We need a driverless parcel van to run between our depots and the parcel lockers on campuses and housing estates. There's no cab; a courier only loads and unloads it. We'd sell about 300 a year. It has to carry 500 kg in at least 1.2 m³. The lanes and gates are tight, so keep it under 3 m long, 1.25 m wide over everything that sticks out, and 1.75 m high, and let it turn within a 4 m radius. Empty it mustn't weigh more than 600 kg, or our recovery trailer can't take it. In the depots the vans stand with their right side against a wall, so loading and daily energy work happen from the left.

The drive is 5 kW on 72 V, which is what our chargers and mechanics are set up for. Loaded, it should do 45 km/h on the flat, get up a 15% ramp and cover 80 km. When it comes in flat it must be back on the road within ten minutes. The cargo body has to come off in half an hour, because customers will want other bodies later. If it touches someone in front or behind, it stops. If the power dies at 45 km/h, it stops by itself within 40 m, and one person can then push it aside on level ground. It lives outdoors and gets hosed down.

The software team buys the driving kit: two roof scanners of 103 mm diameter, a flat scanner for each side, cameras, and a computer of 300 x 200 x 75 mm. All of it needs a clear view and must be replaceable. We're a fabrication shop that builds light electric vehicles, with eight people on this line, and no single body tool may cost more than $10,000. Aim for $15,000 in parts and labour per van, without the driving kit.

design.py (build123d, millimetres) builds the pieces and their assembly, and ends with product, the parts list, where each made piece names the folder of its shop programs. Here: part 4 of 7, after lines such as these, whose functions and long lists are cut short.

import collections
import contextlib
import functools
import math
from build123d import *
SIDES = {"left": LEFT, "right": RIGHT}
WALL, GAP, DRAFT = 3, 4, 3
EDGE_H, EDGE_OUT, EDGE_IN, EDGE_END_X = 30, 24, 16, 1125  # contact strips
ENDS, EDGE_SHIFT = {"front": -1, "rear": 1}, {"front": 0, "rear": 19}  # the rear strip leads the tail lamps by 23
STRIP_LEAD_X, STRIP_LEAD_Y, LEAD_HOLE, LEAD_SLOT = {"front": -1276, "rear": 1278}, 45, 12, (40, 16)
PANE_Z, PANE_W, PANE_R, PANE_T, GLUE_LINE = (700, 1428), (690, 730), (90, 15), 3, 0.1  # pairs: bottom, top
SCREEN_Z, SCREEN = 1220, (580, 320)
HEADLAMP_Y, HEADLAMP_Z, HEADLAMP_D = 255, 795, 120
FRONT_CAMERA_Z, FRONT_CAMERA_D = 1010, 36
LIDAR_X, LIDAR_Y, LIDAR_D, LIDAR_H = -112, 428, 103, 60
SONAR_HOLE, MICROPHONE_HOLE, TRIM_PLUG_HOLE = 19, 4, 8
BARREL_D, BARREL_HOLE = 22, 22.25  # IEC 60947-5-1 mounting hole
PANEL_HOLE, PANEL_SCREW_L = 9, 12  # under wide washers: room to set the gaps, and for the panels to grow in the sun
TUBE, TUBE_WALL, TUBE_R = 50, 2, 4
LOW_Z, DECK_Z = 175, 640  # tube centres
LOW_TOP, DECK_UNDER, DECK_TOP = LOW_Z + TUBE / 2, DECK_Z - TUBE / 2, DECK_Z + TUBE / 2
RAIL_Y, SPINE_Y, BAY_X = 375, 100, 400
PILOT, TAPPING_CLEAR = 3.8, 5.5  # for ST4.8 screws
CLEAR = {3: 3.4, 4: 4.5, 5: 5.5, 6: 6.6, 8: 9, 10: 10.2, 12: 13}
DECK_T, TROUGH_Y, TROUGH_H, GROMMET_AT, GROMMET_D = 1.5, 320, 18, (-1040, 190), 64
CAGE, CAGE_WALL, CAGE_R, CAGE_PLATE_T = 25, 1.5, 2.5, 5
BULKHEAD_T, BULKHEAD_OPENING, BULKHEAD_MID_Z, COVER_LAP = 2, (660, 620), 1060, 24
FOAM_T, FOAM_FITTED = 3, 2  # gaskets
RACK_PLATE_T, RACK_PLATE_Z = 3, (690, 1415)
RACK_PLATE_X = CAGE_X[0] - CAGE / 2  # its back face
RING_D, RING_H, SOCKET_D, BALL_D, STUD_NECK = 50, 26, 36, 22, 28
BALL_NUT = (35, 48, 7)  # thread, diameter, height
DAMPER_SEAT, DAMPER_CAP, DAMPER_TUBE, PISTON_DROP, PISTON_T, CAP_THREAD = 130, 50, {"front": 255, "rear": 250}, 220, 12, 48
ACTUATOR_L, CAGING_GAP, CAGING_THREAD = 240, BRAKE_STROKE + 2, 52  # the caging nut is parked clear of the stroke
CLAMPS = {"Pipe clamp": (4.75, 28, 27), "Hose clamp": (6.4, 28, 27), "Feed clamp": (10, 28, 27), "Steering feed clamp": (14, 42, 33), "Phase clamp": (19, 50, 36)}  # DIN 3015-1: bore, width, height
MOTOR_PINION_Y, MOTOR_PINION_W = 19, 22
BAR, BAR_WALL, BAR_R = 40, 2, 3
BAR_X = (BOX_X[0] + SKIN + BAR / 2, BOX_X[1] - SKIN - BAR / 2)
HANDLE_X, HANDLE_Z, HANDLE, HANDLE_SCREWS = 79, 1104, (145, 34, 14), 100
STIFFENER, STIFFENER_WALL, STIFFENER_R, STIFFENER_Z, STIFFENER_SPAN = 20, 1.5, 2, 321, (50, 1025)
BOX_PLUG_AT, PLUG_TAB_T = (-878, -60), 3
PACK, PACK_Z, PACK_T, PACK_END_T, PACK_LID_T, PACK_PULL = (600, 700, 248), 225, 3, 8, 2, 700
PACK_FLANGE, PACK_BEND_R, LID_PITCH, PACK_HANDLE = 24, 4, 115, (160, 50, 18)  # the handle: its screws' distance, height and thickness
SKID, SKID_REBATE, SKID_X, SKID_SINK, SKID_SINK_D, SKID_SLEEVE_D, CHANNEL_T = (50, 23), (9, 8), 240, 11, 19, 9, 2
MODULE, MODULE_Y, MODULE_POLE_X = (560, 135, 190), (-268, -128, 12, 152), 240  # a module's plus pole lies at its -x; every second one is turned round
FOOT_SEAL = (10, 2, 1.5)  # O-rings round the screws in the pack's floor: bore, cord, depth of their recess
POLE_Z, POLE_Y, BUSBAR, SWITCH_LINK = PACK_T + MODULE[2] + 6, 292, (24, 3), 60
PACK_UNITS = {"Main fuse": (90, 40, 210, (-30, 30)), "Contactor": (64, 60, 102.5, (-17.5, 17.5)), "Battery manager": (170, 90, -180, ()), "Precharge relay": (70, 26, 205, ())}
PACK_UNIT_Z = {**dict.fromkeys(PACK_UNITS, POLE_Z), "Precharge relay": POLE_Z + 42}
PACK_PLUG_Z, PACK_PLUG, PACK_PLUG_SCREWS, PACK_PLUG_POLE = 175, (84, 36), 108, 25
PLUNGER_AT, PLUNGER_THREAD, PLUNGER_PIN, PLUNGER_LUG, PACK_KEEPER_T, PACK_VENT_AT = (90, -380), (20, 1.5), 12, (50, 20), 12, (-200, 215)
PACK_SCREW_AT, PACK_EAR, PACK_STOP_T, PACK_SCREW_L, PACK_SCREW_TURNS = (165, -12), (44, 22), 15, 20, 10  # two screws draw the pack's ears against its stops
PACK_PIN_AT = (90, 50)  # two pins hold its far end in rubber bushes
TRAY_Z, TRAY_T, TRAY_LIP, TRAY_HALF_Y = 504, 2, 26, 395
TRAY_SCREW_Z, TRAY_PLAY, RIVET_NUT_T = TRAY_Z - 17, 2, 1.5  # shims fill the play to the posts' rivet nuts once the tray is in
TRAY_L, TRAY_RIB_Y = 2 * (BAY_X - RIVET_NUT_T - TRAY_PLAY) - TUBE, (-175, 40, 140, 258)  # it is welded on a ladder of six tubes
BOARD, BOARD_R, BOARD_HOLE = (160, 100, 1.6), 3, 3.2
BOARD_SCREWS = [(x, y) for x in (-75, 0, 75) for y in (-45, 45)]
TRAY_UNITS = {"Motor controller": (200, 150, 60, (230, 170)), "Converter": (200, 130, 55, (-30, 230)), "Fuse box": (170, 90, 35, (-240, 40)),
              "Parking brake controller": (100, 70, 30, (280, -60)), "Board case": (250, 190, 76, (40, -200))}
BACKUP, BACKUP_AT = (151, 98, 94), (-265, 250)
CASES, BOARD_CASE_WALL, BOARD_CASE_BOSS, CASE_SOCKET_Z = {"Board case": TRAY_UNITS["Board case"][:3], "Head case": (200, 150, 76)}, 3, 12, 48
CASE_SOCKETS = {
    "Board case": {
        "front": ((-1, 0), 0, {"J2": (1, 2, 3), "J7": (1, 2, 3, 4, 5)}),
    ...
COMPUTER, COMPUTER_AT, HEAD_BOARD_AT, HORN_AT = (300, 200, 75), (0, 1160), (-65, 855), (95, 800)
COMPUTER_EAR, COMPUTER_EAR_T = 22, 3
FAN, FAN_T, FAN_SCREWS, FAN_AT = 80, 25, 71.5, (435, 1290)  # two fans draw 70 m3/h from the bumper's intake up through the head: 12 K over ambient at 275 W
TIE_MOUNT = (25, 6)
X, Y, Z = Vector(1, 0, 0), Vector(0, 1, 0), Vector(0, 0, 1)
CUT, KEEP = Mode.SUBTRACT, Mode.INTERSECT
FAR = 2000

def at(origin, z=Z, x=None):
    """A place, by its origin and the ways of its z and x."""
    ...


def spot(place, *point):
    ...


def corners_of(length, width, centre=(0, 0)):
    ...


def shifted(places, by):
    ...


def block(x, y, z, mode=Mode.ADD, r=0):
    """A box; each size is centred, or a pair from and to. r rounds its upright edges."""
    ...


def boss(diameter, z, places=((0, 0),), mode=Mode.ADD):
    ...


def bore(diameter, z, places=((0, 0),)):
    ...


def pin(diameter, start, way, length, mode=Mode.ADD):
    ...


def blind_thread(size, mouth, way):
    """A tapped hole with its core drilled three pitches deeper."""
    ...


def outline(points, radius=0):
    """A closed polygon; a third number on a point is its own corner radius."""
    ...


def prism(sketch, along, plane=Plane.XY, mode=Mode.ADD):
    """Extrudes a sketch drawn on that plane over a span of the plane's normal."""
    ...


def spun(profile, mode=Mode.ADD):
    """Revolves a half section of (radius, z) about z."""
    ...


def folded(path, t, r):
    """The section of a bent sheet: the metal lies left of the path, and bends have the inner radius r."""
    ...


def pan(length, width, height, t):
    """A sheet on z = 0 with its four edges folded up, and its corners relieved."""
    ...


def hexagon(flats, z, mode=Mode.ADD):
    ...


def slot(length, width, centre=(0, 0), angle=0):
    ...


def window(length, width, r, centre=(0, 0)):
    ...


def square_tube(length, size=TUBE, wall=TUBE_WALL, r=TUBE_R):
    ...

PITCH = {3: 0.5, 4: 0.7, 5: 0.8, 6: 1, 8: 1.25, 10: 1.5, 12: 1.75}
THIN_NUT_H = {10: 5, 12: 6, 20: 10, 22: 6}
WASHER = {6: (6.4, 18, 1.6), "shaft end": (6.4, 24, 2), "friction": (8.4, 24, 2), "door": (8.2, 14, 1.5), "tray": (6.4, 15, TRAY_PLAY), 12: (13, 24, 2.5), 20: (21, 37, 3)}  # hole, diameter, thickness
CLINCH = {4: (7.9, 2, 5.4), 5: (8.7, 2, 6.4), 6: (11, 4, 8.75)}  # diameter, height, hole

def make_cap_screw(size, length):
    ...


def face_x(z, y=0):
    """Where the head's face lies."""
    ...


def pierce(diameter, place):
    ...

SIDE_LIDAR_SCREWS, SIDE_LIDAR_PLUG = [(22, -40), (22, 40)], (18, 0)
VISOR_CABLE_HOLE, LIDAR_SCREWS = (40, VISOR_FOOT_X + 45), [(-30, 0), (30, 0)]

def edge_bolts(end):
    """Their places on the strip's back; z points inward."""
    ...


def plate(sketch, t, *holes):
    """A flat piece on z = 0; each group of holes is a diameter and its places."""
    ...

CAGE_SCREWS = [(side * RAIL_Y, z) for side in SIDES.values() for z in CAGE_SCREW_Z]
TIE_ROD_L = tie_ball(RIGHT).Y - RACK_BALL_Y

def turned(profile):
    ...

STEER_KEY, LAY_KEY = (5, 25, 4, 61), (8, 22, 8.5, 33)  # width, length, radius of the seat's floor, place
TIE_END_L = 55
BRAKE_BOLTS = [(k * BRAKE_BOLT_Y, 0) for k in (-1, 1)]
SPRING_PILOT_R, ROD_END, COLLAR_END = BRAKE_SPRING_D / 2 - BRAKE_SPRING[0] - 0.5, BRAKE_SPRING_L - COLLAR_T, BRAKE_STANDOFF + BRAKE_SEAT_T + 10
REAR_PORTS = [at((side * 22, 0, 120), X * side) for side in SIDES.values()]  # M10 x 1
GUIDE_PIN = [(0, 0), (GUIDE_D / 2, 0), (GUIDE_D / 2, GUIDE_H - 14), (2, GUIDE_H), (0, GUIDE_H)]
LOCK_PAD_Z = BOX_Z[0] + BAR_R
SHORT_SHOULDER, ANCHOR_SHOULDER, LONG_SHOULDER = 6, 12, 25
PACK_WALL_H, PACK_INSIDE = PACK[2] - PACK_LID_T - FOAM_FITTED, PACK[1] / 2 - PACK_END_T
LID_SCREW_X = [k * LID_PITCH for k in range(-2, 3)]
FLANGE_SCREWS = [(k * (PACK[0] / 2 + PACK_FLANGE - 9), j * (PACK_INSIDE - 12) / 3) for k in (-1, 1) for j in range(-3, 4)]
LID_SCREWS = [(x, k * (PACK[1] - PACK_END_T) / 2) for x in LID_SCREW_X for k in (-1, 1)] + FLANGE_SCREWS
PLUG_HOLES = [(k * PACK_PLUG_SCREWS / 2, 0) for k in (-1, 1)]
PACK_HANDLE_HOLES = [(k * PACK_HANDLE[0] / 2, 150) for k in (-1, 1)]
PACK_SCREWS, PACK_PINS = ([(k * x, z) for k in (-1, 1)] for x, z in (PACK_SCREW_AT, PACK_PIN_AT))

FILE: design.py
def make_pack_case():
    half, under = PACK[0] / 2, PACK_WALL_H - PACK_T
    with BuildPart() as case:
        prism(folded([(-half - PACK_FLANGE, under), (-half, under), (-half, 0), (half, 0), (half, under), (half + PACK_FLANGE, under)], PACK_T, PACK_BEND_R), 2 * PACK_INSIDE, Plane.XZ)
        bore(CLEAR[6], FAR, [(k * SKID_X, y) for k in (-1, 1) for y in MODULE_Y])
        bore(CLINCH[4][2], FAR, FLANGE_SCREWS)
    return case.part


def make_pack_handle():
    reach, height, t = PACK_HANDLE
    with BuildPart() as handle:
        prism(window(reach + t, 2 * height, 24) - window(reach - t, 2 * (height - t), 8), t, Plane.XZ)
        fillet(handle.edges().filter_by(Plane.XZ), 5)
        block(FAR, FAR, (0, FAR), KEEP)
        bore(5, (0, 12), [(x, 0) for x, _ in PACK_HANDLE_HOLES])
    return handle.part


def pack_unit_holes(name):
    width, height, x, _ = PACK_UNITS[name]
    return [(x + k * (width / 2 - 10), PACK_UNIT_Z[name] - 6 - height / 2) for k in (-1, 1)]


def pack_wall(holes, opening=None, ears=()):
    """It covers the whole end of the case, bends and flanges too, and is welded to it all along; the seam is dressed flush under the gasket."""
    half, rim, (width, drop) = PACK[0] / 2 + PACK_T, PACK[0] / 2 + PACK_FLANGE, PACK_EAR
    right = [(half, 0, 6), (half, PACK_WALL_H - 12, 4), (rim, PACK_WALL_H - 12, 2), (rim, PACK_WALL_H, 0)]
    under = [point for x, _ in ears for point in ((x - width / 2, 0, 2), (x - width / 2, -drop, 6), (x + width / 2, -drop, 6), (x + width / 2, 0, 2))]
    sketch = outline([*under, *right, *[(-x, z, r) for x, z, r in right[::-1]]])
    with BuildPart() as wall:
        add(plate(sketch - opening if opening else sketch, PACK_END_T, *holes))
        for x in LID_SCREW_X:
            blind_thread(4, (x, PACK_WALL_H, PACK_END_T / 2), -Y)
    return wall.part


def make_pack_front():
    return pack_wall([(CLEAR[5], PACK_HANDLE_HOLES), (12, [PACK_VENT_AT]), (CLEAR[10], PACK_SCREWS)], ears=PACK_SCREWS)


def make_pack_back():
    holes = [(CLEAR[5], pack_unit_holes(name)) for name in PACK_UNITS]
    return pack_wall([*holes, (5, [(x, PACK_PLUG_Z) for x, _ in PLUG_HOLES])], window(PACK_PLUG[0] + 2, PACK_PLUG[1] + 14, 3, (0, PACK_PLUG_Z)))


def make_pack_lid():
    half = PACK[0] / 2 + PACK_FLANGE + 2 * PACK_LID_T
    with BuildPart() as lid:
        prism(folded([(half, -20), (half, 0), (-half, 0), (-half, -20)], PACK_LID_T, PACK_LID_T), PACK[1], Plane.XZ)
        bore(CLEAR[4], FAR, LID_SCREWS)
    return lid.part


def make_pack_gasket():
    return plate(window(PACK[0] + 2 * PACK_FLANGE, PACK[1], 1) - window(PACK[0] + PACK_END_T, 2 * PACK_INSIDE, 1), FOAM_T, (4, LID_SCREWS))


def make_plunger_lug():
    width, t = PLUNGER_LUG
    with BuildPart() as lug:
        block(width, (-20, -PLUNGER_AT[1] - PACK[1] / 2), (0, t))
        bore(PLUNGER_THREAD[0], FAR)
    return lug.part


def make_pack_keeper():
    return plate(window(60, 36, 5) - slot(PLUNGER_PIN + 7, PLUNGER_PIN + 2), PACK_KEEPER_T)


def make_pack_stop():
    """It is welded to the left sill's inner face; x is the van's y, and y its height."""
    face, sill, top = -PACK_INSIDE, TUBE / 2 - RAIL_Y, PACK_Z - 2
    with BuildPart() as stop:
        prism(outline([(sill, LOW_Z - 18), (face + 10, LOW_Z - 18, 4), (face + 22, LOW_TOP, 10), (face + 22, top, 4), (face, top, 1), (face, LOW_TOP, 1), (sill, LOW_TOP)]), (0, PACK_STOP_T))
        pin(8, (face, PACK_Z + PACK_SCREW_AT[1], PACK_STOP_T / 2), X, FAR, CUT)
    return stop.part


def make_pack_screw():
    with BuildPart() as screw:
        add(Pos(0, 0, 2) * make_cap_screw(8, PACK_SCREW_L + 2))
        boss(18, (0, 2))
    return screw.part


def make_pack_pin():
    return turned(GUIDE_PIN)


PLUNGER_LIFT, PLUNGER_LUG_Z, PLUNGER_NOSE = 15, 4, 33


def make_plunger():
    with BuildPart() as body:
        boss(PLUNGER_THREAD[0], (-PLUNGER_NOSE, 0))
        hexagon(22, (0, 10))
        bore(PLUNGER_PIN + 0.1, FAR)
        bore(16, (-24, PLUNGER_LIFT - 20))
    return body.part


def make_plunger_pin():
    r, tip = PLUNGER_PIN / 2, -PLUNGER_NOSE - PLUNGER_LIFT
    return turned([(0, tip), (r - 1, tip), (r, tip + 1), (r, -24), (7.9, -24), (7.9, -20), (r, -20), (r, 10), (11, 10), (11, 24), (16.5, 29), (16.5, 38, 4), (0, 38)])


def poles(places, top):
    boss(20, (top - 6, top), places)
    bore(8, (top - 14, top), places)


def make_battery_module():
    feet, plus = [(k * SKID_X, 0) for k in (-1, 1)], 35 - MODULE_POLE_X
    with BuildPart() as module:
        block(*MODULE[:2], (0, MODULE[2]), r=5)
        poles([(k * MODULE_POLE_X, 0) for k in (-1, 1)], POLE_Z - PACK_T)
        block((plus, plus + 3), 40, (0, MODULE[2] + 4))  # a rib marks the plus pole
        bore(6, (0, 14), feet)
        bore(FOOT_SEAL[0] + 2 * FOOT_SEAL[1], (0, FOOT_SEAL[2]), feet)
        draw_sockets("Battery module")
    return module.part


def make_foot_seal():
    hole, cord, _ = FOOT_SEAL
    with BuildPart() as ring:
        Torus((hole + cord) / 2, cord / 2)
    return ring.part


def pack_unit(name):
    """It hangs on the pack's far wall, which is y = 0; its poles end at z = 0."""
    width, height, x, places = PACK_UNITS[name]
    with BuildPart() as unit:
        block(width, (-66 if places else -30, 0), (-6 - height, -6), r=4)
        if places:
            poles([(p, POLE_Y - PACK_INSIDE) for p in places], 0)
        for hole, z in pack_unit_holes(name):
            pin(5, (hole - x, 0, z - PACK_UNIT_Z[name]), -Y, 12, CUT)
        draw_sockets(name)
    return unit.part


def make_main_fuse():
    return pack_unit("Main fuse")


def make_contactor():
    return pack_unit("Contactor")


def make_battery_manager():
    return pack_unit("Battery manager")


def make_precharge_relay():
    return pack_unit("Precharge relay")


def drawer_flange(along):
    prism(window(PACK_PLUG_SCREWS + 16, 62, 6), along, Plane.XZ)
    for x, _ in PLUG_HOLES:
        pin(CLEAR[5], (x, -10, 0), Y, 20, CUT)


def make_pack_plug():
    """y = 0 is the outside of the pack."""
    with BuildPart() as plug:
        drawer_flange((-4, 0))
        block(PACK_PLUG[0], (-72, 0), PACK_PLUG[1])
        prism(window(72, 24, 6), (-24, 0), Plane.XZ)
        poles([(k * PACK_PLUG_POLE, POLE_Y - PACK[1] / 2) for k in (-1, 1)], POLE_Z - PACK_PLUG_Z)
        draw_sockets("Pack plug")
    return plug.part


SOCKET_PLATE_Y, SOCKET_PLATE_T = 384, 6


def make_pack_socket():
    """y = 0 is the face of its plate. The plug stops 2 short of its floor."""
    with BuildPart() as socket:
        drawer_flange((0, 4))
        block(PACK_PLUG[0], (-22, 8), PACK_PLUG[1])
        block(PACK_PLUG[0] - 12, (0, 34), PACK_PLUG[1])
        prism(window(72.6, 24.6, 6), (SOCKET_PLATE_Y - PACK[1] / 2 - 26, 30), Plane.XZ, CUT)
        draw_sockets("Pack socket")
    return socket.part


def make_socket_plate():
    rise, half = PACK_Z + PACK_PLUG_Z - LOW_TOP, PACK_PIN_AT[0] + RING_D / 2 + 12
    sketch = outline([(-half, 0), (half, 0), (half, 105, 20), (68, rise + 40, 8), (-68, rise + 40, 8), (-half, 105, 20)])
    sketch -= [window(PACK_PLUG[0] + 2, PACK_PLUG[1] + 2, 1, (0, rise)), window(90, 110, 20, (0, 85))]
    return plate(sketch, SOCKET_PLATE_T, (5, [(x, rise) for x, _ in PLUG_HOLES]), (RING_D + 0.3, shifted(PACK_PINS, (0, PACK_Z - LOW_TOP))))


RETURN_BAR = [(MODULE_POLE_X, MODULE_Y[0]), (-PACK_PLUG_POLE, POLE_Y)]


def busbar(length):
    return plate(slot(length + BUSBAR[0], BUSBAR[0], (length / 2, 0)), BUSBAR[1], (CLEAR[8], [(0, 0), (length, 0)]))


def make_bar_pad():
    return plate(window(20, 20, 3), 6.5)


def make_module_link():
    return busbar(MODULE_Y[1] - MODULE_Y[0])


def make_switch_link():
    return busbar(SWITCH_LINK)


def make_current_shunt():
    bar = busbar(SWITCH_LINK)
    with BuildPart() as shunt:
        add(bar)
        draw_sockets("Current shunt")
    return shunt.part


def make_return_bar():
    return busbar(math.dist(*RETURN_BAR))


# ---------------------------------------------------------------- electrics
def row_of(kind, names, first, step, out=Z):
    return {name: (Vector(first) + Vector(step) * k, out, kind) for k, name in enumerate(names)}


POWER_PLUG = "Deutsch DTP 2"  # sealed, 25 A a contact, for wire to 6 mm2
# each bought unit's sockets and studs: the middle of the mouth, the way out of it, and what plugs in
SOCKETS = {
    "Motor controller": {**row_of("ring M8", "UVW", (75, -45, 66), (0, 45, 0)), **row_of("ring M8", ["B-", "B+"], (-60, 50, 66), (50, 0, 0)), "earth": ((35, 50, 66), Z, "ring M6"),
                         "control": ((-60, -81, 30), -Y, "Deutsch 4"), "resolver": ((40, -81, 30), -Y, "Deutsch 8")},
    "Converter": {**row_of("ring M6", ["+", "-"], (-75, -45, 61), (40, 0, 0)), "input": ((40, 71, 28), Y, POWER_PLUG)},
    "Fuse box": {**row_of("ring M6", ["battery+", "battery-", "converter+", "converter-"], (-65, 28, 41), (42, 0, 0)),
                 **row_of("ring M6", ["steering+", "steering-"], (-65, -32, 41), (0, 30, 0)), **row_of(POWER_PLUG, ["head", "brake"], (-91, -30, 18), (0, 48, 0), -X),
                 "board": ((91, -27, 18), X, "Deutsch 4"), "parking": ((91, 0, 18), X, "Deutsch 4"), "service": ((65, -51, 18), -Y, "Deutsch 6")},
    "Parking brake controller": {"power": ((-56, 16, 15), -X, "Deutsch 2"), "control": ((-56, -16, 15), -X, "Deutsch 6"), "motors": ((56, 0, 15), X, "Deutsch 4")},
    "Backup battery": row_of("ring M5", ["+", "-"], (-55, -32, 100), (85, 0, 0)),
    "Traction motor": {"phases": ((-38, -129, 157), -X, "gland"), "earth": ((-42, -118, 113), -Y, "ring M6"), "resolver": ((0, -97, 96), -Z, "Deutsch 8")},
    "Steering motor": {"power": ((-100, -34, 70), Z, "gland"), "control": ((-150, -34, 62), Z, "Deutsch 6")},
    "Brake actuator": {"power": ((46, 0, -45), X, POWER_PLUG), "control": ((-46, 0, -45), -X, "Deutsch 6")},
    "Master cylinder": {name: ((side * 23, 0, 60), X * side, "fitting") for name, side in SIDES.items()},
    "Reducing valve": {"pipe": ((0, 0, 32), Z, "fitting")},
    "Brake union": {"pipe": ((0, 0, -18), -Z, "fitting"), "hose": ((0, 0, 14), Z, "fitting")},
    "Front caliper": {"hose": ((96, 0, -62), -Z, "fitting")},
    "Rear caliper": {"hose": ((100, 0, -78), -Z, "fitting"), "motor": ((140, 0, -78), -Z, "Superseal 2")},
    "Pack socket": {**row_of("ring M8", ["-", "+"], (-25, 40, 0), (50, 0, 0), Y), "auxiliary": ((-42, 22, 0), -X, POWER_PLUG), "control": ((42, 22, 0), X, "Deutsch 4")},
    "Pack plug": {"control": ((-42, -23, 0), -X, "JST XH 4")},
    "Battery module": {"cells": ((0, 0, MODULE[2] + 6), Z, "JST XH 9")},
    "Battery manager": {**row_of("JST XH 9", ["cells 1", "cells 2", "cells 3", "cells 4"], (-66, -15, 0), (30, 0, 0)), "switchgear": ((56, -15, 0), Z, "JST XH 6"), "control": ((91, -15, -24), X, "JST XH 4")},
    "Contactor": {"coil": ((-10, -15, 0), Z, "JST XH 2"), "taps": ((14, -15, 0), Z, "JST VH 2")},
    "Precharge relay": {"coil": ((-41, -15, -12), -X, "JST XH 2"), "taps": ((-41, -15, -23), -X, "JST VH 2")},
    "Current shunt": {"plug": ((SWITCH_LINK / 2, 0, 10), Z, "JST XH 2")},
    "Case socket": {"plug": ((0, 0, 18), Z, "Deutsch 12"), "leads": ((0, 0, -16), -Z, "lead")},
    "Earth boss": {"earth": ((0, 0, 8), Z, "ring M6")},
    "Latch": {"plug": ((8, 0, 34), Z, "Superseal 3")},
    "Box plug": {"plug": ((0, 0, -16), -Z, "lead")},
    "Box socket": {"plug": ((0, 0, -16), -Z, "lead")},
    "Computer": {**row_of("SMA", ["left aerial", "left visor", "right visor", "right aerial"], (-45, 106, 40), (30, 0, 0), Y),
                 **{f"{name} {use}": ((side * 156, y, 40), X * side, kind) for name, side in SIDES.items() for use, y, kind in (("side", -40, "SMA"), ("top", 40, "M12 8"))},
                 **row_of("M12 8", ["left low", "right low"], (85, -106, 40), (50, 0, 0), -Y), **row_of("SMA", ["front camera", "rear camera"], (40, -106, 40), (70, 0, 0), -Y),
                 "supply": ((-85, -106, 40), -Y, POWER_PLUG), "bus": ((-50, -106, 40), -Y, "Deutsch 6"), "intercom": ((-156, 0, 40), -X, "M8 4"), "display": ((-130, -106, 40), -Y, "M12 8")},
    **{f"{end.title()} contact strip": {"plug": ((x, STRIP_LEAD_Y, -EDGE_H / 2), -X * ENDS[end], "M8 4")} for end, x in STRIP_LEAD_X.items()},
    "Display": {"plug": ((230, -110, -6), -Z, "M12 8")},
    "Headlamp": {"plug": ((0, 0, -6), -Z, "Superseal 2")},
    "Front camera": {"plug": ((0, 0, -6), -Z, "SMA")},
    "Horn": {"plug": ((0, 0, 46), Z, "Superseal 2")},
    "Top lidar": {"plug": ((0, 0, -6), -Z, "M12 8")},
    "Side lidar": {"plug": ((*SIDE_LIDAR_PLUG, -6), -Z, "M8 4")},
    "Aerial": {"plug": ((0, -35, 8), -Y, "SMA")},
    "Camera": {"plug": ((0, 0, -24), -Z, "SMA")},
    "Sonar": {"plug": ((0, 0, -22), -Z, "Deutsch 6")},  # pins 4 to 6 pass supply and bus on
    "Side lamp": {"lamp": ((0, -6, -24), -Z, "M8 3"), "camera": ((0, 6, -24), -Z, "SMA")},
    "Tail lamp": {"plug": ((0, 0, -24), -Z, "M8 4")},
    "Start button": {"plug": ((0, 0, -24), -Z, "M8 3")},
    "Key switch": {"plug": ((0, 0, -24), -Z, "Superseal 3")},
    "Jump socket": {"plug": ((0, 0, -24), -Z, "Deutsch 2")},
    "Fan": {"plug": ((0, 0, FAN_T + 6), Z, "Superseal 2")},
    "Intercom": {"plug": ((0, 0, 26), Z, "M8 4")},
    "Stop button": {"plug": ((0, 0, -32), -Z, "Deutsch 4")},
}


def draw_sockets(name):
    for mouth, out, kind in SOCKETS.get(name, {}).values():
        family = kind.split()[0]
        if diameter := {"ring": 18, "SMA": 6.4, "M8": 8, "M12": 12, "fitting": 14, "lead": 6}.get(family):
            pin(diameter, mouth, -out, 8)
        elif family == "gland":
            pin(30, mouth, -out, 22)
        else:
            size = {"JST XH 9": (26, 8), "JST XH 6": (20, 8), "Deutsch 12": (38, 20), POWER_PLUG: (16, 22)}.get(kind, (14, 8) if family == "JST" else (14, 12))
            prism(window(*size, 2), (-8, 0), Plane(at(mouth, out)))


def unit_holes(length, width, centre=(0, 0)):
    return corners_of(length - 24, width - 24, centre)


def finned_unit(name, length, width, height, fins=0, feet=True):
    with BuildPart() as unit:
        block(length, width, (0, height), r=8)
        if fins:
            with Locations((0, 0, height)):
                with GridLocations(9, 0, fins, 1):
                    Box(5, width / 3, 20, mode=CUT)
        if feet:
            bore(5, (0, 12), unit_holes(length, width))
        draw_sockets(name)
    return unit.part


def make_motor_controller():
    return finned_unit("Motor controller", *TRAY_UNITS["Motor controller"][:3], 12)


def make_converter():
    return finned_unit("Converter", *TRAY_UNITS["Converter"][:3], 18)


def make_fuse_box():
    return finned_unit("Fuse box", *TRAY_UNITS["Fuse box"][:3])


def make_parking_brake_controller():
    return finned_unit("Parking brake controller", *TRAY_UNITS["Parking brake controller"][:3])


COMPUTER_HOLES = corners_of(COMPUTER[0] + COMPUTER_EAR, COMPUTER[1] - 36)


def make_computer():
    """Its ears are screwed down from behind, through the service opening."""
    case = finned_unit("Computer", *COMPUTER, 28, False)
    with BuildPart() as computer:
        add(case)
        block(COMPUTER[0] + 2 * COMPUTER_EAR, COMPUTER[1] - 18, (0, COMPUTER_EAR_T), r=5)
        bore(CLEAR[5], FAR, COMPUTER_HOLES)
    return computer.part


def case_posts(case):
    return unit_holes(*CASES[case][:2])


def case_socket_places(case):
    length, width, _ = CASES[case]
    return [at((i * length / 2 + abs(j) * along, j * width / 2 + abs(i) * along, CASE_SOCKET_Z), (i, j, 0)) for (i, j), along, _ in CASE_SOCKETS[case].values()]


def make_case(name):
    (length, width, height), posts = CASES[name], case_posts(name)
    with BuildPart() as case:
        block(length, width, (0, height), r=8)
        block(length - 2 * BOARD_CASE_WALL, width - 2 * BOARD_CASE_WALL, (BOARD_CASE_WALL, height), CUT, 5)
        boss(22, (0, height), posts)
        boss(6, (0, BOARD_CASE_BOSS), BOARD_SCREWS)
        bore(3, (BOARD_CASE_WALL + 2, BOARD_CASE_BOSS), BOARD_SCREWS)
        bore(5, (0, 12), posts)
        bore(4, (height - 10, height), posts)
        for place in case_socket_places(name):
            pierce(BARREL_HOLE, place)
    return case.part


def make_case_lid(name):
    return plate(window(*CASES[name][:2], 8), BOARD_CASE_WALL, (CLEAR[4], case_posts(name)))


def make_case_socket():
    with BuildPart() as socket:
        block(44, 32, (0, 12), r=4)
        barrel("Case socket", 14)
    return socket.part


FAN_HOLES = corners_of(FAN_SCREWS, FAN_SCREWS)


def make_fan():
    with BuildPart() as fan:
        block(FAN, FAN, (0, FAN_T), r=4)
        bore(FAN - 4, FAR)
        with Locations((0, 0, FAN_T / 2)):
            with PolarLocations(FAN / 4 + 6, 7):
                Box(25, 1.5, 16, rotation=(45, 0, 0))
        boss(34, (2, FAN_T))
        bore(4, (0, 10), FAN_HOLES)
        draw_sockets("Fan")
    return fan.part


def make_intercom():
    with BuildPart() as unit:
        block(60, 38, (0, 20), r=5)
        block(8, 34, (0, 1), CUT)  # its membrane
        draw_sockets("Intercom")
    return unit.part


def make_backup_battery():
    with BuildPart() as battery:
        block(*BACKUP[:2], (0, BACKUP[2]), r=3)
        draw_sockets("Backup battery")
    return battery.part


STRAP_HOLES, STRAP_T, STRAP_DRAW = [(0, k * (BACKUP[1] / 2 + 18)) for k in (-1, 1)], 1.5, 0.5  # its screws draw it down on the battery


def make_battery_strap():
    half, top = BACKUP[1] / 2 + 2, BACKUP[2]
    with BuildPart() as strap:
        prism(folded([(-half - 26, STRAP_DRAW), (-half, STRAP_DRAW), (-half, top), (half, top), (half, STRAP_DRAW), (half + 26, STRAP_DRAW)], STRAP_T, STRAP_T), 30, Plane.YZ)
        bore(TAPPING_CLEAR, 10, STRAP_HOLES)
    return strap.part


def make_zone_board():
    return plate(window(*BOARD[:2], BOARD_R), BOARD[2], (BOARD_HOLE, BOARD_SCREWS))


def make_electrical_tray():
    """Drawn upside down: its top is z = 0."""
    over = lambda places: [(x, -y) for x, y in places]
    with BuildPart() as tray:
        pan(TRAY_L, 2 * TRAY_HALF_Y, TRAY_LIP, TRAY_T)
        for length, width, _, place in TRAY_UNITS.values():
            bore(CLEAR[5], FAR, over(unit_holes(length, width, place)))
        bore(PILOT, FAR, over(shifted(STRAP_HOLES, BACKUP_AT)))
        for side in SIDES.values():
            pin(CLEAR[6], (-BAY_X, side * RAIL_Y, TRAY_Z - TRAY_SCREW_Z), X, 2 * BAY_X, CUT)
    return tray.part


TRAY_RIB_L = TRAY_L - 2 * (TRAY_T + STIFFENER)


def make_tray_rib():
    with BuildPart() as rib:
        square_tube(TRAY_RIB_L, STIFFENER, STIFFENER_WALL, STIFFENER_R)
    return rib.part


DISPLAY_HOLES, HEADLAMP_HOLES, CAMERA_HOLES, HORN_HOLES = corners_of(540, 280), [(0, -35), (0, 35)], [(-22, 0), (22, 0)], [(-25, 0), (25, 0)]
# what stands on the front of the equipment plate: place and screw holes
FACE_UNITS = [("Display", (0, SCREEN_Z), DISPLAY_HOLES), ("Front camera", (0, FRONT_CAMERA_Z), CAMERA_HOLES), *[("Headlamp", (side * HEADLAMP_Y, HEADLAMP_Z), HEADLAMP_HOLES) for side in SIDES.values()]]


def make_equipment_plate():
    """x is the van's y, y its height."""
    low, high = RACK_PLATE_Z
    screws = [(y + u, z + v) for _, (y, z), holes in [*FACE_UNITS, ("Horn", HORN_AT, HORN_HOLES), ("Head case", HEAD_BOARD_AT, case_posts("Head case"))] for u, v in holes]
    plugs = [(y - SOCKETS[name]["plug"][0][0], z + SOCKETS[name]["plug"][0][1]) for name, (y, z), _ in FACE_UNITS]
    return plate(window(2 * RAIL_Y + CAGE, high - low, 10, (0, (low + high) / 2)), RACK_PLATE_T, (TAPPING_CLEAR, CAGE_SCREWS), (CLEAR[5], screws), (26, plugs),
                 (CLINCH[5][2], shifted(COMPUTER_HOLES, COMPUTER_AT)))


def reach_to_pane(y, z):
    return round(RACK_PLATE_X - RACK_PLATE_T - face_x(z, y) + PANE_T)


def make_display():
    with BuildPart() as display:
        block(SCREEN[0] + 20, SCREEN[1] + 20, (5, 27), r=6)
        boss(16, (0, 5), [*DISPLAY_HOLES, SOCKETS["Display"]["plug"][0][:2]])
        bore(5, (0, 12), DISPLAY_HOLES)
        draw_sockets("Display")
    return display.part


def make_headlamp():
    r, reach = HEADLAMP_D / 2, reach_to_pane(HEADLAMP_Y, HEADLAMP_Z)
    with BuildPart() as lamp:
        spun([(0, 0), (45, 0), (r, 30), (r, reach + 3), (r - 8, reach + 5), (r - 10, reach + 1), (28, reach + 1), (20, reach + 6), (0, reach + 8)])
        bore(5, (0, 12), HEADLAMP_HOLES)
        draw_sockets("Headlamp")
    return lamp.part


def make_front_camera():
    reach = reach_to_pane(0, FRONT_CAMERA_Z)
    with BuildPart() as camera:
        block(58, 40, (0, 40), r=4)
        boss(FRONT_CAMERA_D, (0, reach))
        bore(FRONT_CAMERA_D - 10, (reach - 2, reach))
        bore(5, (0, 12), CAMERA_HOLES)
        draw_sockets("Front camera")
    return camera.part


def face_seal(diameter):
    """A lipped ring that fills the gap round a unit in pane and nose; z = 0 is the pane's outside."""
    r, depth = diameter / 2, PANE_T + WALL
    return turned([(r - 0.1, -depth), (r + 1.1, -depth), (r + 1.1, 0), (r + 5, 0), (r + 4, 1.5), (r - 0.1, 2)])


def make_headlamp_seal():
    return face_seal(HEADLAMP_D)


def make_camera_seal():
    return face_seal(FRONT_CAMERA_D)


def make_horn():
    with BuildPart() as horn:
        spun([(0, 0), (35, 0), (35, 20), (46, 24), (46, 32), (20, 40), (0, 40)])
        bore(5, (0, 12), HORN_HOLES)
        draw_sockets("Horn")
    return horn.part


def make_top_lidar():
    r = LIDAR_D / 2
    with BuildPart() as lidar:
        spun([(0, 0), (r, 0), (r, 16), (r - 2, 17), (r - 2, LIDAR_H - 11), (r, LIDAR_H - 10), (r, LIDAR_H, 4), (0, LIDAR_H)])
        bore(6, (0, 12), LIDAR_SCREWS)
        draw_sockets("Top lidar")
    return lidar.part


def make_side_lidar():
    """x points up; its window looks out between the hoods."""
    with BuildPart() as lidar:
        pin(140, (-24, 0, 2), X, 58)
        block(FAR, FAR, (0, FAR), KEEP)
        bore(5, (0, 12), SIDE_LIDAR_SCREWS)
        draw_sockets("Side lidar")
    return lidar.part


def make_aerial():
    with BuildPart() as aerial:
        spun([(0, 0), (30, 0), (30, 18, 6), (0, 20)])
        draw_sockets("Aerial")
    return aerial.part


def barrel(name, length=18):
    boss(BARREL_D, (-length, 0))
    draw_sockets(name)


def make_camera():
    with BuildPart() as camera:
        block(46, 36, (0, 7), r=6)
        bore(22, (5, 7))
        barrel("Camera")
    return camera.part


def make_sonar():
    with BuildPart() as sonar:
        spun([(0, -16), (SONAR_HOLE / 2 - 0.1, -16), (SONAR_HOLE / 2 - 0.1, 0), (14, 0), (12, 3), (8, 3), (7.5, 2), (0, 2)])
        draw_sockets("Sonar")
    return sonar.part


def make_side_lamp():
    with BuildPart() as lamp:
        prism(slot(156, 38, angle=90), (0, 14))
        fillet(lamp.faces().sort_by(Axis.Z)[-1].edges(), 6)
        boss(26, (0, 18), [(-14, 0)])  # camera
        bore(14, (16, 18), [(-14, 0)])
        barrel("Side lamp")
    return lamp.part


def make_tail_lamp():
    with BuildPart() as lamp:
        prism(slot(130, 56), (0, 10))
        fillet(lamp.faces().sort_by(Axis.Z)[-1].edges(), 6)
        barrel("Tail lamp")
    return lamp.part

def make_start_button():
    with BuildPart() as button:
        spun([(0, 0), (13, 0), (12, 3), (9, 3), (9, 5), (0, 5.5)])
        barrel("Start button")
    return button.part


def make_key_switch():
    with BuildPart() as switch:
        spun([(0, 0), (15, 0), (14, 4), (9, 4), (9, 7), (0, 7)])
        block(9, 2, (3, 7), CUT)
        barrel("Key switch")
    return switch.part


def make_jump_socket():
    with BuildPart() as socket:
        spun([(0, 0), (16, 0), (16, 3), (14, 3), (14, 10, 2), (0, 10)])
        barrel("Jump socket")
    return socket.part


STOP_TRAVEL = 4


def make_stop_button():
    with BuildPart() as button:
        boss(30, (0, 7))
        barrel("Stop button", 26)
        bore(12.2, (-8, 7))
        bore(16, (-8 - STOP_TRAVEL, -6))
    return button.part


def make_stop_button_head():
    return turned([(0, -8), (7.9, -8), (7.9, -6), (6, -6), (6, 12), (20, 12), (20, 22, 6), (0, 24)])


BOX_PLUG_GAP = LOCK_PAD_Z - DECK_TOP - DECK_T


def make_box_socket():
    with BuildPart() as socket:
        boss(40, (0, 16))
        spun([(0, 4), (12.2, 4), (12.2, 12), (16, 16), (0, 16)], CUT)
        barrel("Box socket", 14)
    return socket.part


def make_box_plug():
    with BuildPart() as plug:
        boss(36, (0, 4))
        spun([(0, 0), (12, 0), (12, BOX_PLUG_GAP - 6.5), (10.5, BOX_PLUG_GAP - 5), (0, BOX_PLUG_GAP - 5)])
        barrel("Box plug", 14)
    return plug.part


def make_plug_tab():
    root = BAR_X[0] + BAR / 2 - BOX_PLUG_AT[0]
    return plate(outline([(root, -25), (25, -25, 8), (25, 25, 8), (root, 25)]), PLUG_TAB_T, (BARREL_HOLE, [(0, 0)]))


def make_earth_boss():
    with BuildPart() as stud:
        draw_sockets("Earth boss")
    return stud.part


def make_terminal_boot():
    """The lug lies on z = 0 and leaves along x."""
    with BuildPart() as boot:
        spun([(8.7, -5), (12, -5), (12, 17, 3), (0, 17), (0, 15), (10.3, 15), (10.3, -1), (8.7, -1)])
        block((0, 20), 17, (-1, 14), CUT)
    return boot.part


def make_tie_mount():
    size, height = TIE_MOUNT
    with BuildPart() as mount:
        block(size, size, (0, 2), r=3)
        block(12, 8, (0, height))
        block(6, 8, (2, height - 2), CUT)
    return mount.part

# ---------------------------------------------------------------- the pieces
def made(material, finish, **more):
    return {"material": material, "finish": finish, **more}


def bought(name, material=None, finish=None, grams=None, *threads, **more):
    entry = {"bought": name, "material": material, "finish": finish, "grams": grams, "threads": sum(threads, []), **more}
    return {word: value for word, value in entry.items() if value}


def thread(d, start, end, male=False, pitch=None):
    return [{"male": male, "d": d, "pitch": pitch or PITCH[d], "from": start, "to": end}]


def tapped(d, places, z):
    return sum((thread(d, (x, y, z[0]), (x, y, z[1])) for x, y in places), [])


def male(d, z, pitch=None):
    return thread(d, (0, 0, z[0]), (0, 0, z[1]), True, pitch)


def bearing_rings(size, name=None, grams=(None, None)):
    return {f"Bearing {size} {ring}": bought(name or f"BEARING {size}", name and "bearing steel", name and "steel", mass) for ring, mass in zip(("inner", "outer"), grams)}


def pack_unit_threads(name):
    _, _, x, places = PACK_UNITS[name]
    return tapped(8, [(p, POLE_Y - PACK_INSIDE) for p in places], (0, -14)) + sum((thread(5, (hole - x, 0, z - PACK_UNIT_Z[name]), (hole - x, -12, z - PACK_UNIT_Z[name])) for hole, z in pack_unit_holes(name)), [])


def tray_unit_threads(name):
    return tapped(5, unit_holes(*TRAY_UNITS[name][:2]), (0, 12))


def case_entries(name):
    (length, width, height), posts = CASES[name], case_posts(name)
    threads = tapped(5, posts, (0, 12)), tapped(3, BOARD_SCREWS, (BOARD_CASE_BOSS, BOARD_CASE_WALL + 2)), tapped(4, posts, (height, height - 10))
    return {name: bought(f"polycarbonate enclosure {length} x {width} x {height}, IP67, with brass inserts, drilled for its sockets", "PC", "#b4b8bc plastic", CASE_GRAMS[name][0], *threads),
            f"{name} lid": bought(f"enclosure lid {length} x {width} with foamed-in gasket", "PC", "#b4b8bc plastic", CASE_GRAMS[name][1])}


S235, S355, C45, GEAR_STEEL, SHAFT_STEEL = "mild steel S235", "structural steel S355", "steel C45", "case-hardening steel 16MnCr5", "alloy steel 42CrMo4"
SHEET_ALU, PLATE_ALU, BAR_ALU, CAST_ALU = "aluminium 5052-H32", "aluminium 6061-T6", "aluminium 6063-T6", "aluminium A356"
BLACK, BLUE, WHITE, ZINC = "#1c1c1e paint", "#1c78d4 paint", "#f4f5f7 plastic", "zinc steel"
BARREL = male(BARREL_D, (-14, 0), 1.5)
BUSH = "bonded rubber suspension bush 10 x 28 x 36"
BALL_JOINT, TIE_ROD_END, INNER_TIE_ROD = "sealed suspension ball joint 36 mm, M12", "sealed tie rod end M12", "inner tie rod M12 with axial ball joint"
FRONT_DAMPER, REAR_DAMPER = "coil-over damper 370 mm, 55 mm stroke, with rebound buffer", "coil-over damper 365 mm, 93 mm stroke, with rebound buffer"
MOTOR = "permanent-magnet motor 72 V 5 kW, 60 N m peak, 5500 rpm, IP67, with resolver, splined shaft, shaft seal and sealed leads"
DIFFERENTIAL = "bevel differential gearbox, 800 N m"
STEERING_MOTOR = "worm gear motor 12 V 350 W, 17:1, 42 N m, with CAN driver, absolute angle sensor and sealed leads of 10 mm2"
BRAKE_ACTUATOR = "electric cylinder 12 V 250 W, back-drivable ball screw 16 x 5, 2.3 kN, with through rod, CAN driver, a wired input that bars retraction, and a power-on holding magnet of 6 W"
MASTER_CYLINDER = "tandem master cylinder 19.05 mm with reservoir"
LATCH = "slam latch with a reversible bevelled bolt on a 15 N spring, one-way release gear motor 12 V 0.6 A, 120 N, door switch and release lever"
PLUNGER, CASE_GRAMS = "spring index plunger M20 x 1.5, pin 12, stroke 15, without rest position", {"Board case": (520, 170), "Head case": (400, 110)}
STOP_BUTTON = "emergency stop button 22 mm, low 40 mm head, twist release, 2 NC, IP67"

PIECES = {
    **dict.fromkeys(["Sill", "Cross member", "Lower spine", "Upper spine", "Post", "Latch post", "Front latch post", "Nose post", "Middle post", "Tail post", "Deck rail", "Rod hanger", "Rod arm",
                     "Lower leg", "Upper leg", "Trailing link", "Lateral rod", "Axle tube", "Damper seat"], made(S355, BLACK)),
    **dict.fromkeys(["Clevis", "Front carrier", "Rear carrier", "Bumper tab", "Hatch stop", "Pack keeper", "Stabiliser pad", "Front edge rail", "Rear edge rail", "Tube cap", "Rail cap", "Pack stop",
                     "Rack seat", "Brake seat", "Outrigger", "Liner stay", "Panel tab", "Sill tab", "Pack rail", "Hatch lug", "Lock seat", "Lock sleeve", "Cage sleeve", "Socket plate",
                     "Cage foot", "Front cage post", "Rear cage post", "Cage cap", "Ball ring", "Eye", "Hose bracket", "Guide pin", "Axle plate", "Axle flange", "Axle end"], made(S235, BLACK)),
    **dict.fromkeys(["Cleat", "Nose cleat", "Battery strap", "Bearing retainer", "Brake spacer"], made(S235, ZINC)),
    **dict.fromkeys(["Left front wing", "Right front wing", "Left rear wing", "Right rear wing", "Hatch", "Side panel", "Bumper", "Tail", "Nose", "Lidar hood", "Hood block"], made("ASA", WHITE)),
    **dict.fromkeys(["Visor top", "Visor base", "Visor pillar"], made("ASA", "#262628 plastic")),
    "Pane": made("acrylic", "#2e2e30 plastic"),
    **dict.fromkeys(["Rubbing strip", "Long seal", "Jamb seal", "Seam seal", "Visor gasket", "Lidar gasket"], made("rubber EPDM", "black rubber")),
    **dict.fromkeys(["Left front liner", "Right front liner", "Rear liner", "Undertray", "Bay wall", "Tray wall"], made("PP", "black plastic")),
    **dict.fromkeys(["Deck", "Electrical tray", "Equipment plate", "Visor plate", "Pack case", "Pack lid", "Box floor"], made(SHEET_ALU, "aluminium")),
    **dict.fromkeys(["Bulkhead", "Service cover"], made(SHEET_ALU, "white paint")),
    **dict.fromkeys(["Sensor beam", "Steering housing", "Hatch rib", "Pack front", "Pack back", "Pack pin", "Plunger lug", "Door stay"], made(PLATE_ALU, "aluminium")),
    "Tray rib": made(BAR_ALU, "aluminium"),
    **dict.fromkeys(["Roof", "End wall", "Side wall", "Front door", "Rear door"], made(SHEET_ALU, BLUE)),
    **dict.fromkeys(["Box post", "Wall post", "Box rail", "Box bearer", "Door sill", "Door header", "Mullion", "Runner", "Door stiffener", "Door upright", "Pivot block", "Stay anchor"], made(BAR_ALU, BLUE)),
    **dict.fromkeys(["Lock pad", "Lock stop", "Plug tab", "Stay track", "Keeper"], made(PLATE_ALU, BLUE)),
    "Pivot bush": made("acetal (POM)", "black plastic"),
    "Skid": made("HDPE", "black plastic"),
    **dict.fromkeys(["Module link", "Switch link", "Return bar"], made("copper", "copper")),
    "Wheel": made(CAST_ALU, BLACK),
    **dict.fromkeys(["Left gear case", "Right gear case"], made(CAST_ALU, "aluminium")),
    **dict.fromkeys(["Left knuckle", "Right knuckle"], made("cast steel", BLACK)),
    "Brake disc": made("cast iron", "cast iron"),
    **dict.fromkeys(["Front hub", "Rear hub", "Box lock", "Spring collar"], made(C45, ZINC)),
    **dict.fromkeys(["Rack", "Lay spacer"], made(C45, "steel")),
    **dict.fromkeys(["Motor pinion", "Lay wheel", "Layshaft", "Ring gear", "Steering pinion"], made(GEAR_STEEL, "steel")),
    "Half shaft": made(SHAFT_STEEL, "steel"),
    "Stabiliser bar": made(SHAFT_STEEL, BLACK),
    "Rack bush": made("phosphor bronze", "bronze"),
    **dict.fromkeys(["Front spring", "Rear spring", "Brake spring"], made("spring steel", BLACK)),
    **dict.fromkeys(["Stay spring", "Lock spring"], made("spring steel", ZINC)),
    "Zone board": made("FR4", "green"),
    "Tyre": bought("tubeless tyre 165/45 R16 74V", "rubber", "#303032 rubber", 5800),
    "Hub cap": bought("wheel centre cap 60 mm", "ABS", "black plastic", 15),
    "Wheel stud": bought("knurled wheel stud M12 x 1.5 x 43", "steel", "blackened steel", 45, male(12, (43, 10), 1.5)),
    "Wheel nut": bought("flanged wheel nut M12 x 1.5, flat seat", "steel", "blackened steel", 26, thread(12, (0, 0, 0), (0, 0, 15), pitch=1.5)),
    "Tyre valve": bought("snap-in tyre valve TR 413", "rubber", "black rubber", 9),
    "Front caliper": bought("floating brake caliper, 40 mm piston, with pads", "aluminium", "#e0a020 paint", 1300),
    "Rear caliper": bought("floating brake caliper, 30 mm piston, with pads and 12 V parking motor, wound back by hand with a 6 mm hex key", "aluminium", "#e0a020 paint", 1800),
    "Circlip": bought("internal circlip DIN 472 62 x 2", "spring steel", "blackened steel", 12, flexible=True),
    "Bush rubber": bought(BUSH, "rubber", "black rubber", 18),
    "Bush sleeve": bought(BUSH, "steel", ZINC, 33),
    "Stabiliser bush": bought("flanged stabiliser end bush 16 x 36 x 26", "rubber", "black rubber", 25),
    "Stabiliser mount": bought("slit stabiliser D bush for a 16 mm bar", "rubber", "black rubber", 45),
    "Stabiliser strap": bought("strap for a 40 mm stabiliser D bush", "steel", ZINC, 105),
    "Ball joint socket": bought(BALL_JOINT, "steel", ZINC, 200, male(BALL_NUT[0], (-RING_H / 2 - BALL_NUT[2] - 1, 1 - RING_H / 2), 1.5)),
    "Ball joint stud": bought(BALL_JOINT, "steel", "steel", 100, male(12, (61, 41))),
    "Ball joint nut": bought("slotted ring nut M35 x 1.5, self-locking", "steel", ZINC, 42, thread(BALL_NUT[0], (0, 0, 0), (0, 0, BALL_NUT[2]), pitch=1.5)),
    "Tie rod end": bought(TIE_ROD_END, "steel", BLACK, 190, thread(12, (TIE_END_L, 0, 0), (22, 0, 0))),
    "Tie rod stud": bought(TIE_ROD_END, "steel", "steel", 100, male(12, (61, 41))),
    "Inner joint": bought(INNER_TIE_ROD, "steel", "blackened steel", 165, male(12, (-38, -20))),
    "Tie rod": bought(INNER_TIE_ROD, "steel", "blackened steel", 145, male(12, (TIE_ROD_L - 28, TIE_ROD_L - 75))),
    **{f"{name.title()} bellows": bought("steering rack bellows with beaded cuffs of 34 and 12 mm, 12 folds, for 120 mm of stroke", "rubber", "black rubber", 60, flexible=True) for name in SIDES},
    "Bellows clamp": bought("stepless ear clamp 39 x 7", "stainless steel", "steel", 5),
    "Bellows clip": bought("stepless ear clamp 17 x 7", "stainless steel", "steel", 3),
    "Front damper": bought(FRONT_DAMPER, "steel", BLACK, 1000),
    "Front damper rod": bought(FRONT_DAMPER, "steel", "chrome", 450, male(CAP_THREAD, (14 - DAMPER_CAP, -8 - DAMPER_CAP), 1.5)),
    "Rear damper": bought(REAR_DAMPER, "steel", BLACK, 1000),
    "Rear damper rod": bought(REAR_DAMPER, "steel", "chrome", 450, male(CAP_THREAD, (14 - DAMPER_CAP, -8 - DAMPER_CAP), 1.5)),
    "Spring cap": bought("coil-over spring seat nut M48 x 1.5", "aluminium", "aluminium", 55, thread(CAP_THREAD, (0, 0, 0), (0, 0, 8), pitch=1.5)),
    "Bump buffer": bought("slit microcellular polyurethane bump buffer 38 x 50, 3 kN at 40 %", "foam", "#d8c070 rubber", 22),
    "Traction motor": bought(MOTOR, "aluminium", "aluminium", 11500),
    "Traction rotor": bought(MOTOR, "steel", "steel", 5200, tapped(6, [(0, 0)], (MOTOR_PINION_Y + 0.3, MOTOR_PINION_Y + 18))),
    "Differential": bought(DIFFERENTIAL, "ductile iron", "cast iron", 2600),
    "Side gear": bought(DIFFERENTIAL, "steel", "steel", 280),
    "Steering motor": bought(STEERING_MOTOR, "aluminium", "dark grey paint", 3200),
    "Steering output": bought(STEERING_MOTOR, "steel", "steel", 170),
    "Brake actuator": bought(BRAKE_ACTUATOR, "aluminium", "aluminium", 2900, tapped(8, BRAKE_BOLTS, (0, -20))),
    "Brake pushrod": bought(BRAKE_ACTUATOR, "steel", "chrome", 450, male(8, (ROD_END + 14, ROD_END)), male(10, (-ACTUATOR_L - CAGING_THREAD, -ACTUATOR_L))),
    "Master cylinder": bought(MASTER_CYLINDER, "aluminium", "aluminium", 600, *[thread(10, port.position, spot(port, 0, 0, -10), pitch=1) for port in REAR_PORTS]),
    "Reducing valve": bought("screw-in brake pressure reducing valve M10 x 1, slope 0.3 above 15 bar", "steel", ZINC, 50, male(10, (-9, 0), 1)),
    "Brake union": bought("bulkhead union M10 x 1 for brake pipe and hose", "steel", ZINC, 25, male(10, (-18, 0), 1)),
    "Union nut": bought("thin nut M10 x 1", "steel", ZINC, 6, thread(10, (0, 0, 0), (0, 0, THIN_NUT_H[10]), pitch=1)),
    **{name: bought(f"clamp DIN 3015-1 for {hole} mm, with its weld plate and screws", "steel", BLACK, 2 * width) for name, (hole, width, _) in CLAMPS.items()},
    "Master piston": bought(MASTER_CYLINDER, "aluminium", "aluminium", 70, tapped(8, [(0, 0)], (10, 25))),
    **bearing_rings(6001), **bearing_rings(6203), **bearing_rings(6204),
    **bearing_rings(6008, "ball bearing 6008, 40 x 68 x 15", (70, 120)),
    **bearing_rings(6206, "ball bearing 6206-2RS, 30 x 62 x 16", (70, 130)),
    **bearing_rings("DAC3062", "sealed double-row wheel ball bearing DAC30620038, 30 x 62 x 38", (170, 290)),
    "Shaft seal": bought("shaft seal DIN 3760 A 28 x 40 x 7", "rubber NBR", "black rubber", 9),
    "Drain plug": bought("magnetic drain plug M12 with bonded seal", "steel", ZINC, 16, male(12, (-12, 0))),
    "Breather": bought("breather plug M12", "brass", "brass", 25, male(12, (-12, 0))),
    "Lead grommet": bought("open rubber grommet for a 12 mm hole", "rubber", "black rubber", 1),
    "Tie mount": bought("cable tie mount 25 x 25 on acrylic foam tape", "PA6", "black plastic", 2),
    "Liner plug": bought("blind rubber grommet for a 64 mm hole", "rubber", "black rubber", 14),
    # a spacer of 2 mm in each screw hole of a gasket stops the squeeze at a third; the spacers are not drawn
    **{f"{name} gasket": bought(f"self-adhesive closed-cell EPDM foam tape {width} x {FOAM_T}", "foam", "black rubber", width) for name, width in (("Cover", COVER_LAP), ("Pack", PACK_FLANGE - PACK_END_T // 2))},
    "Grommet": bought("open rubber grommet for a 64 mm hole", "rubber", "black rubber", 10),
    "Deck plug": bought("blind rubber grommet for a 64 mm hole in thin sheet", "rubber", "black rubber", 14),
    **{f"{end.title()} contact strip": bought(f"rubber safety contact edge, 2 NC, with M6 inserts in its moulded-in rail, bent for the {end}", "rubber", "#38383a rubber", 900,
                                              *[thread(6, place.position, spot(place, 0, 0, -11)) for place in edge_bolts(end)]) for end in ENDS},
    "Visor seal": bought("self-adhesive closed-cell EPDM foam tape 3 x 1.5", "foam", "black rubber", 2),
    "Trim plug": bought("blind rubber plug for an 8 mm hole", "rubber", "#8c9096 rubber", 0.6),
    "Pack screw": bought("cap screw M8 x 22 with captive washer, ISO 10644", "steel", ZINC, 17, male(8, (-PACK_SCREW_L, 0))),
    "Handle": bought("low pull handle 145 mm, M5 inserts", "PA6", "black plastic", 45, tapped(5, [(0, k * HANDLE_SCREWS / 2) for k in (-1, 1)], (0, 12))),
    "Latch": bought(LATCH, "steel", ZINC, 130),
    "Latch bolt": bought(LATCH, "stainless steel", "steel", 40),
    "Plunger": bought(PLUNGER, "steel", ZINC, 70, male(PLUNGER_THREAD[0], (-PLUNGER_NOSE, 0), PLUNGER_THREAD[1])),
    "Plunger pin": bought(PLUNGER, "steel", "red plastic", 75),
    "Battery module": bought("LiFePO4 module 19.2 V 135 Ah with fused cell taps and thermistor", "aluminium", "#3a6ea8 plastic", 16800,
                             tapped(8, [(k * MODULE_POLE_X, 0) for k in (-1, 1)], (POLE_Z - PACK_T, POLE_Z - PACK_T - 14)), tapped(6, [(k * SKID_X, 0) for k in (-1, 1)], (0, 14))),
    "Main fuse": bought("fuse 200 A 125 V DC in its holder", "PA6", "white plastic", 250, pack_unit_threads("Main fuse")),
    "Contactor": bought("contactor 200 A 120 V DC, 12 V coil, with a fused tap on each pole", "PA6", "black plastic", 450, pack_unit_threads("Contactor")),
    "Battery manager": bought("battery protection and management unit, 24 cells, with shunt input, two coil outputs, insulation monitor and CAN", "ABS", "dark grey plastic", 350, pack_unit_threads("Battery manager")),
    "Precharge relay": bought("precharge relay 120 V DC with 47 ohm resistor, 12 V coil", "PA6", "black plastic", 90, pack_unit_threads("Precharge relay")),
    "Current shunt": bought("busbar shunt 250 A, 100 micro-ohm, holes 60 apart", "copper", "copper", 50),
    "Foot seal": bought("O-ring 10 x 2", "rubber EPDM", "black rubber", 0.2),
    "Pack handle": bought("bow handle 160 mm, 1 kN, M5 inserts", "PA6-GF30", "black plastic", 100, tapped(5, [(x, 0) for x, _ in PACK_HANDLE_HOLES], (0, 12))),
    "Pack plug": bought("sealed drawer connector plug 200 A with four signal pins; its shell makes earth first", "aluminium", "orange paint", 350, tapped(8, [(k * PACK_PLUG_POLE, POLE_Y - PACK[1] / 2) for k in (-1, 1)], (POLE_Z - PACK_PLUG_Z, POLE_Z - PACK_PLUG_Z - 14))),
    "Pack socket": bought("floating drawer connector socket 200 A, 2 mm each way, with four signal pins that mate last, earthed shell and a 20 A fused outlet", "aluminium", "orange paint", 300),
    "Motor controller": bought("motor controller 72 V, 80 A steady, 250 A peak, CAN, safe torque off, IP67", "aluminium", "aluminium", 2800, tray_unit_threads("Motor controller")),
    "Converter": bought("DC-DC converter 72 V to 13.8 V, 1 kW, isolated, IP67; it starts 3 s after its input is up", "aluminium", "aluminium", 2200, tray_unit_threads("Converter")),
    "Fuse box": bought("sealed fuse box 12 V with key-switched main relay and low-voltage cut-off: inlets of 100, 80 and 15 A; switched outlets of 40, 30, 30 and 10 A; unswitched outlets of 15 A and, for the key switch, 3 A",
                       "PA6", "black plastic", 450, tray_unit_threads("Fuse box")),
    "Parking brake controller": bought("sealed electric parking brake controller 12 V, CAN, with key input and motion sensor; it applies by itself at standstill after key-off or loss of the bus", "PA6", "black plastic", 220, tray_unit_threads("Parking brake controller")),
    "Backup battery": bought("sealed lead battery 12 V 12 Ah", "ABS", "dark grey plastic", 3600),
    "Computer": bought("fanless driving computer 12 V 120 W, IP67, with PoE switch, camera inputs, modem, satellite receiver, inertial unit and a fused 12 V outlet", "aluminium", "dark grey paint", 4500),
    **case_entries("Board case"), **case_entries("Head case"),
    "Case socket": bought("sealed and keyed panel socket M22, 12 pins of 13 A, with leads", "PA6", "black plastic", 30, BARREL),
    "Fan": bought("fan 80 x 25, 12 V 4 W, IP68, with M4 inserts", "PBT-GF30", "black plastic", 110, tapped(4, FAN_HOLES, (0, 10))),
    "Intercom": bought("USB microphone and loudspeaker behind a self-adhesive waterproof membrane", "ABS", "black plastic", 45),
    "Key switch": bought("key switch 22 mm, three positions (off, run, tow), IP67", "zinc", "chrome", 45, BARREL),
    "Jump socket": bought("12 V socket ISO 4165 with sealing cap, M22", "PA6", "black plastic", 25, BARREL),
    "Headlamp seal": bought("lipped sealing ring for a 120 mm lamp", "rubber EPDM", "black rubber", 7),
    "Camera seal": bought("lipped sealing ring for a 36 mm barrel", "rubber EPDM", "black rubber", 2),
    "Display": bought("LED message display 26 inch, PoE 25 W, IP65", "ABS", "black plastic", 2600, tapped(5, DISPLAY_HOLES, (0, 12))),
    "Headlamp": bought("LED headlamp 120 mm, 12 V 15 W, smoked lens", "PC", "#55585c plastic", 420, tapped(5, HEADLAMP_HOLES, (0, 12))),
    "Front camera": bought("long-range camera, power over coax", "aluminium", "black paint", 190, tapped(5, CAMERA_HOLES, (0, 12))),
    "Horn": bought("disc horn 12 V 2 A", "steel", "black paint", 200, tapped(5, HORN_HOLES, (0, 12))),
    "Top lidar": bought("16-line lidar 103 mm, PoE 9 W", "aluminium", "#14161c paint", 800, tapped(6, LIDAR_SCREWS, (0, 12))),
    "Side lidar": bought("single-line lidar, 180 degrees, PoE 4 W", "PC", "black plastic", 380, tapped(5, SIDE_LIDAR_SCREWS, (0, 12))),
    "Aerial": bought("self-adhesive satellite and mobile aerial 60 mm", "ABS", "black plastic", 70),
    "Camera": bought("panel camera M22, power over coax", "aluminium", "#08080a paint", 50, BARREL),
    "Sonar": bought("ultrasonic sensor 12 V, LIN", "ABS", "#b4b8bc plastic", 15),
    "Side lamp": bought("side indicator 12 V 3 W with camera, smoked lens", "PC", "#18181a plastic", 110, BARREL),
    "Tail lamp": bought("LED tail, stop and turn lamp 12 V 6 W", "PC", "#b01818 plastic", 110, BARREL),
    "Start button": bought("piezo push button 22 mm, IP67", "aluminium", "#8c4a48 paint", 25, BARREL),
    "Stop button": bought(STOP_BUTTON, "PA6", "#c8c8cc plastic", 35, BARREL),
    "Stop button head": bought(STOP_BUTTON, "PA6", "red plastic", 14),
    "Box socket": bought("blind-mate socket, 5 pins, M22, floating 2 mm each way, with lead", "PA6", "black plastic", 30, BARREL),
    "Box plug": bought("blind-mate plug, 5 pins, M22, with lead", "PA6", "black plastic", 30, BARREL),
    "Panel nut": bought("lock nut M22 x 1.5", "PA6", "black plastic", 3, thread(BARREL_D, (0, 0, 0), (0, 0, 6), pitch=1.5)),
    "Rivet nut": bought("steel rivet nut M6 for a 9 mm hole", "steel", ZINC, 4, thread(6, (0, 0, 1.5), (0, 0, -14))),
    "Washer M6": bought("wide washer ISO 7093, 6.4 x 18 x 1.6", "steel", ZINC, 3),
    "Friction washer": bought("nylon washer 8.4 x 24 x 2", "PA6", "white plastic", 1),
    "Door shim": bought("shim ring DIN 988 8 x 14 x 1.5", "stainless steel", "steel", 1),
    "Tray shim": bought("spacer washer 6.4 x 15 x 2", "steel", ZINC, 2),
    "Skid sleeve": bought("knurled compression limiter 6.6 x 9 x 12", "steel", ZINC, 3),
    "Bar pad": bought("self-adhesive rubber bumper 20 x 20 x 6.5", "rubber", "black rubber", 3),
    "Earth boss": bought("weld-on earthing boss with its M6 screw", "steel", ZINC, 18),
    "Terminal boot": bought("insulating cap for a cable lug up to M8", "rubber", "#e06010 rubber", 4),
    "End washer": bought("shaft end washer 6.4 x 24 x 2", "steel", ZINC, 7),
    **{f"Key {w}x{length}": bought(f"parallel key DIN 6885 A {w} x {min(w, 7)} x {length}", "steel", "steel", round(w * min(w, 7) * length / 135)) for w, length, _, _ in (STEER_KEY, LAY_KEY)},
    **{f"Shoulder screw 8x{length}": bought(f"shoulder screw 8 x {length}, M6", "stainless steel", "steel", 8 + length // 3, male(6, (-length - 10, -length))) for length in (ANCHOR_SHOULDER, LONG_SHOULDER)},
    # the hatch's pivots take the blow when it falls open onto its stops
    f"Shoulder screw 8x{SHORT_SHOULDER}": bought(f"shoulder screw 8 x {SHORT_SHOULDER}, M6, class 12.9, zinc flake", "steel", ZINC, 10, male(6, (-SHORT_SHOULDER - 10, -SHORT_SHOULDER))),
    # machine screws, bolts and the inner tie rod joints go in with threadlocker, which is not listed as a join
    **{f"Cap screw {size}": bought(f"ISO4762 {size}") for size in ("M3x6", "M6x12", "M6x16", "M6x20", "M6x25", "M8x12", "M8x20", "M8x25", "M8x180", "M10x25")},
    **{f"Button screw {size}": bought(f"ISO7380 {size}") for size in ("M4x10", "M5x10", "M5x12", "M6x10")},
    "Button screw M5x16": bought("sealing button screw M5 x 16 with an O-ring under its head", "stainless steel", "steel", 3, male(5, (-16, 0))),
    "Panel screw": bought("button screw M6 x 12 with captive wide washer, ISO 10644", "steel", ZINC, 7, male(6, (WASHER[6][2] - PANEL_SCREW_L, 0))),
    **{f"Bolt {size}": bought(f"ISO4017 {size}") for size in ("M6x12", "M8x20", "M8x70", "M10x60")},
    **{f"Lock nut {size}": bought(f"ISO7040 {size}") for size in ("M8", "M10", "M12")},
    **{f"Washer {size}": bought(f"ISO7089 {size}") for size in ("M12", "M20")},
    "Thin nut M12": bought("ISO4035 M12"),
    "Hub nut": bought("all-metal self-locking thin nut M20 x 1.5", "steel", ZINC, 37, thread(20, (0, 0, 0), (0, 0, THIN_NUT_H[20]), pitch=1.5)),
    **{f"Clinch nut M{size}": bought(f"CLINCH M{size}") for size in CLINCH},
    "Tapping screw": bought("TAPPING 4.8x13"),
    "Dowel": bought("ISO2338 8x16"),
}


# ---------------------------------------------------------------- where each copy goes, what holds it, and in which order
PLACES, BODIES, ORDER, BUILT_IN = {}, {"frame": []}, [[]], {}
JOINS, JOINTS, LOOPS, STOPS, COUPLES, SPRINGS, BENDS, DRIVES, WHEELS = ([] for _ in range(9))


def copy(piece, place, body="frame", **joins):
    PLACES.setdefault(piece, []).append(place)
    name = f"{piece}-{len(PLACES[piece])}"
    BODIES.setdefault(body, []).append(name)
    for how, others in joins.items():
        JOINS.extend([name, other, how] for other in ([others] if isinstance(others, str) else others))
    return name


def place_of(name):
    piece, _, number = name.rpartition("-")
    return PLACES[piece][int(number) - 1]


def body_of(name):
    return next(body for body, names in BODIES.items() if name in names)


def placed(piece, shape):
    return [place * shape for place in PLACES[piece]]


def move(*path):
    return {"path": list(path)} if len(path) > 1 else {"from": path[0].normalized(), "travel": path[0].length} if path else {}
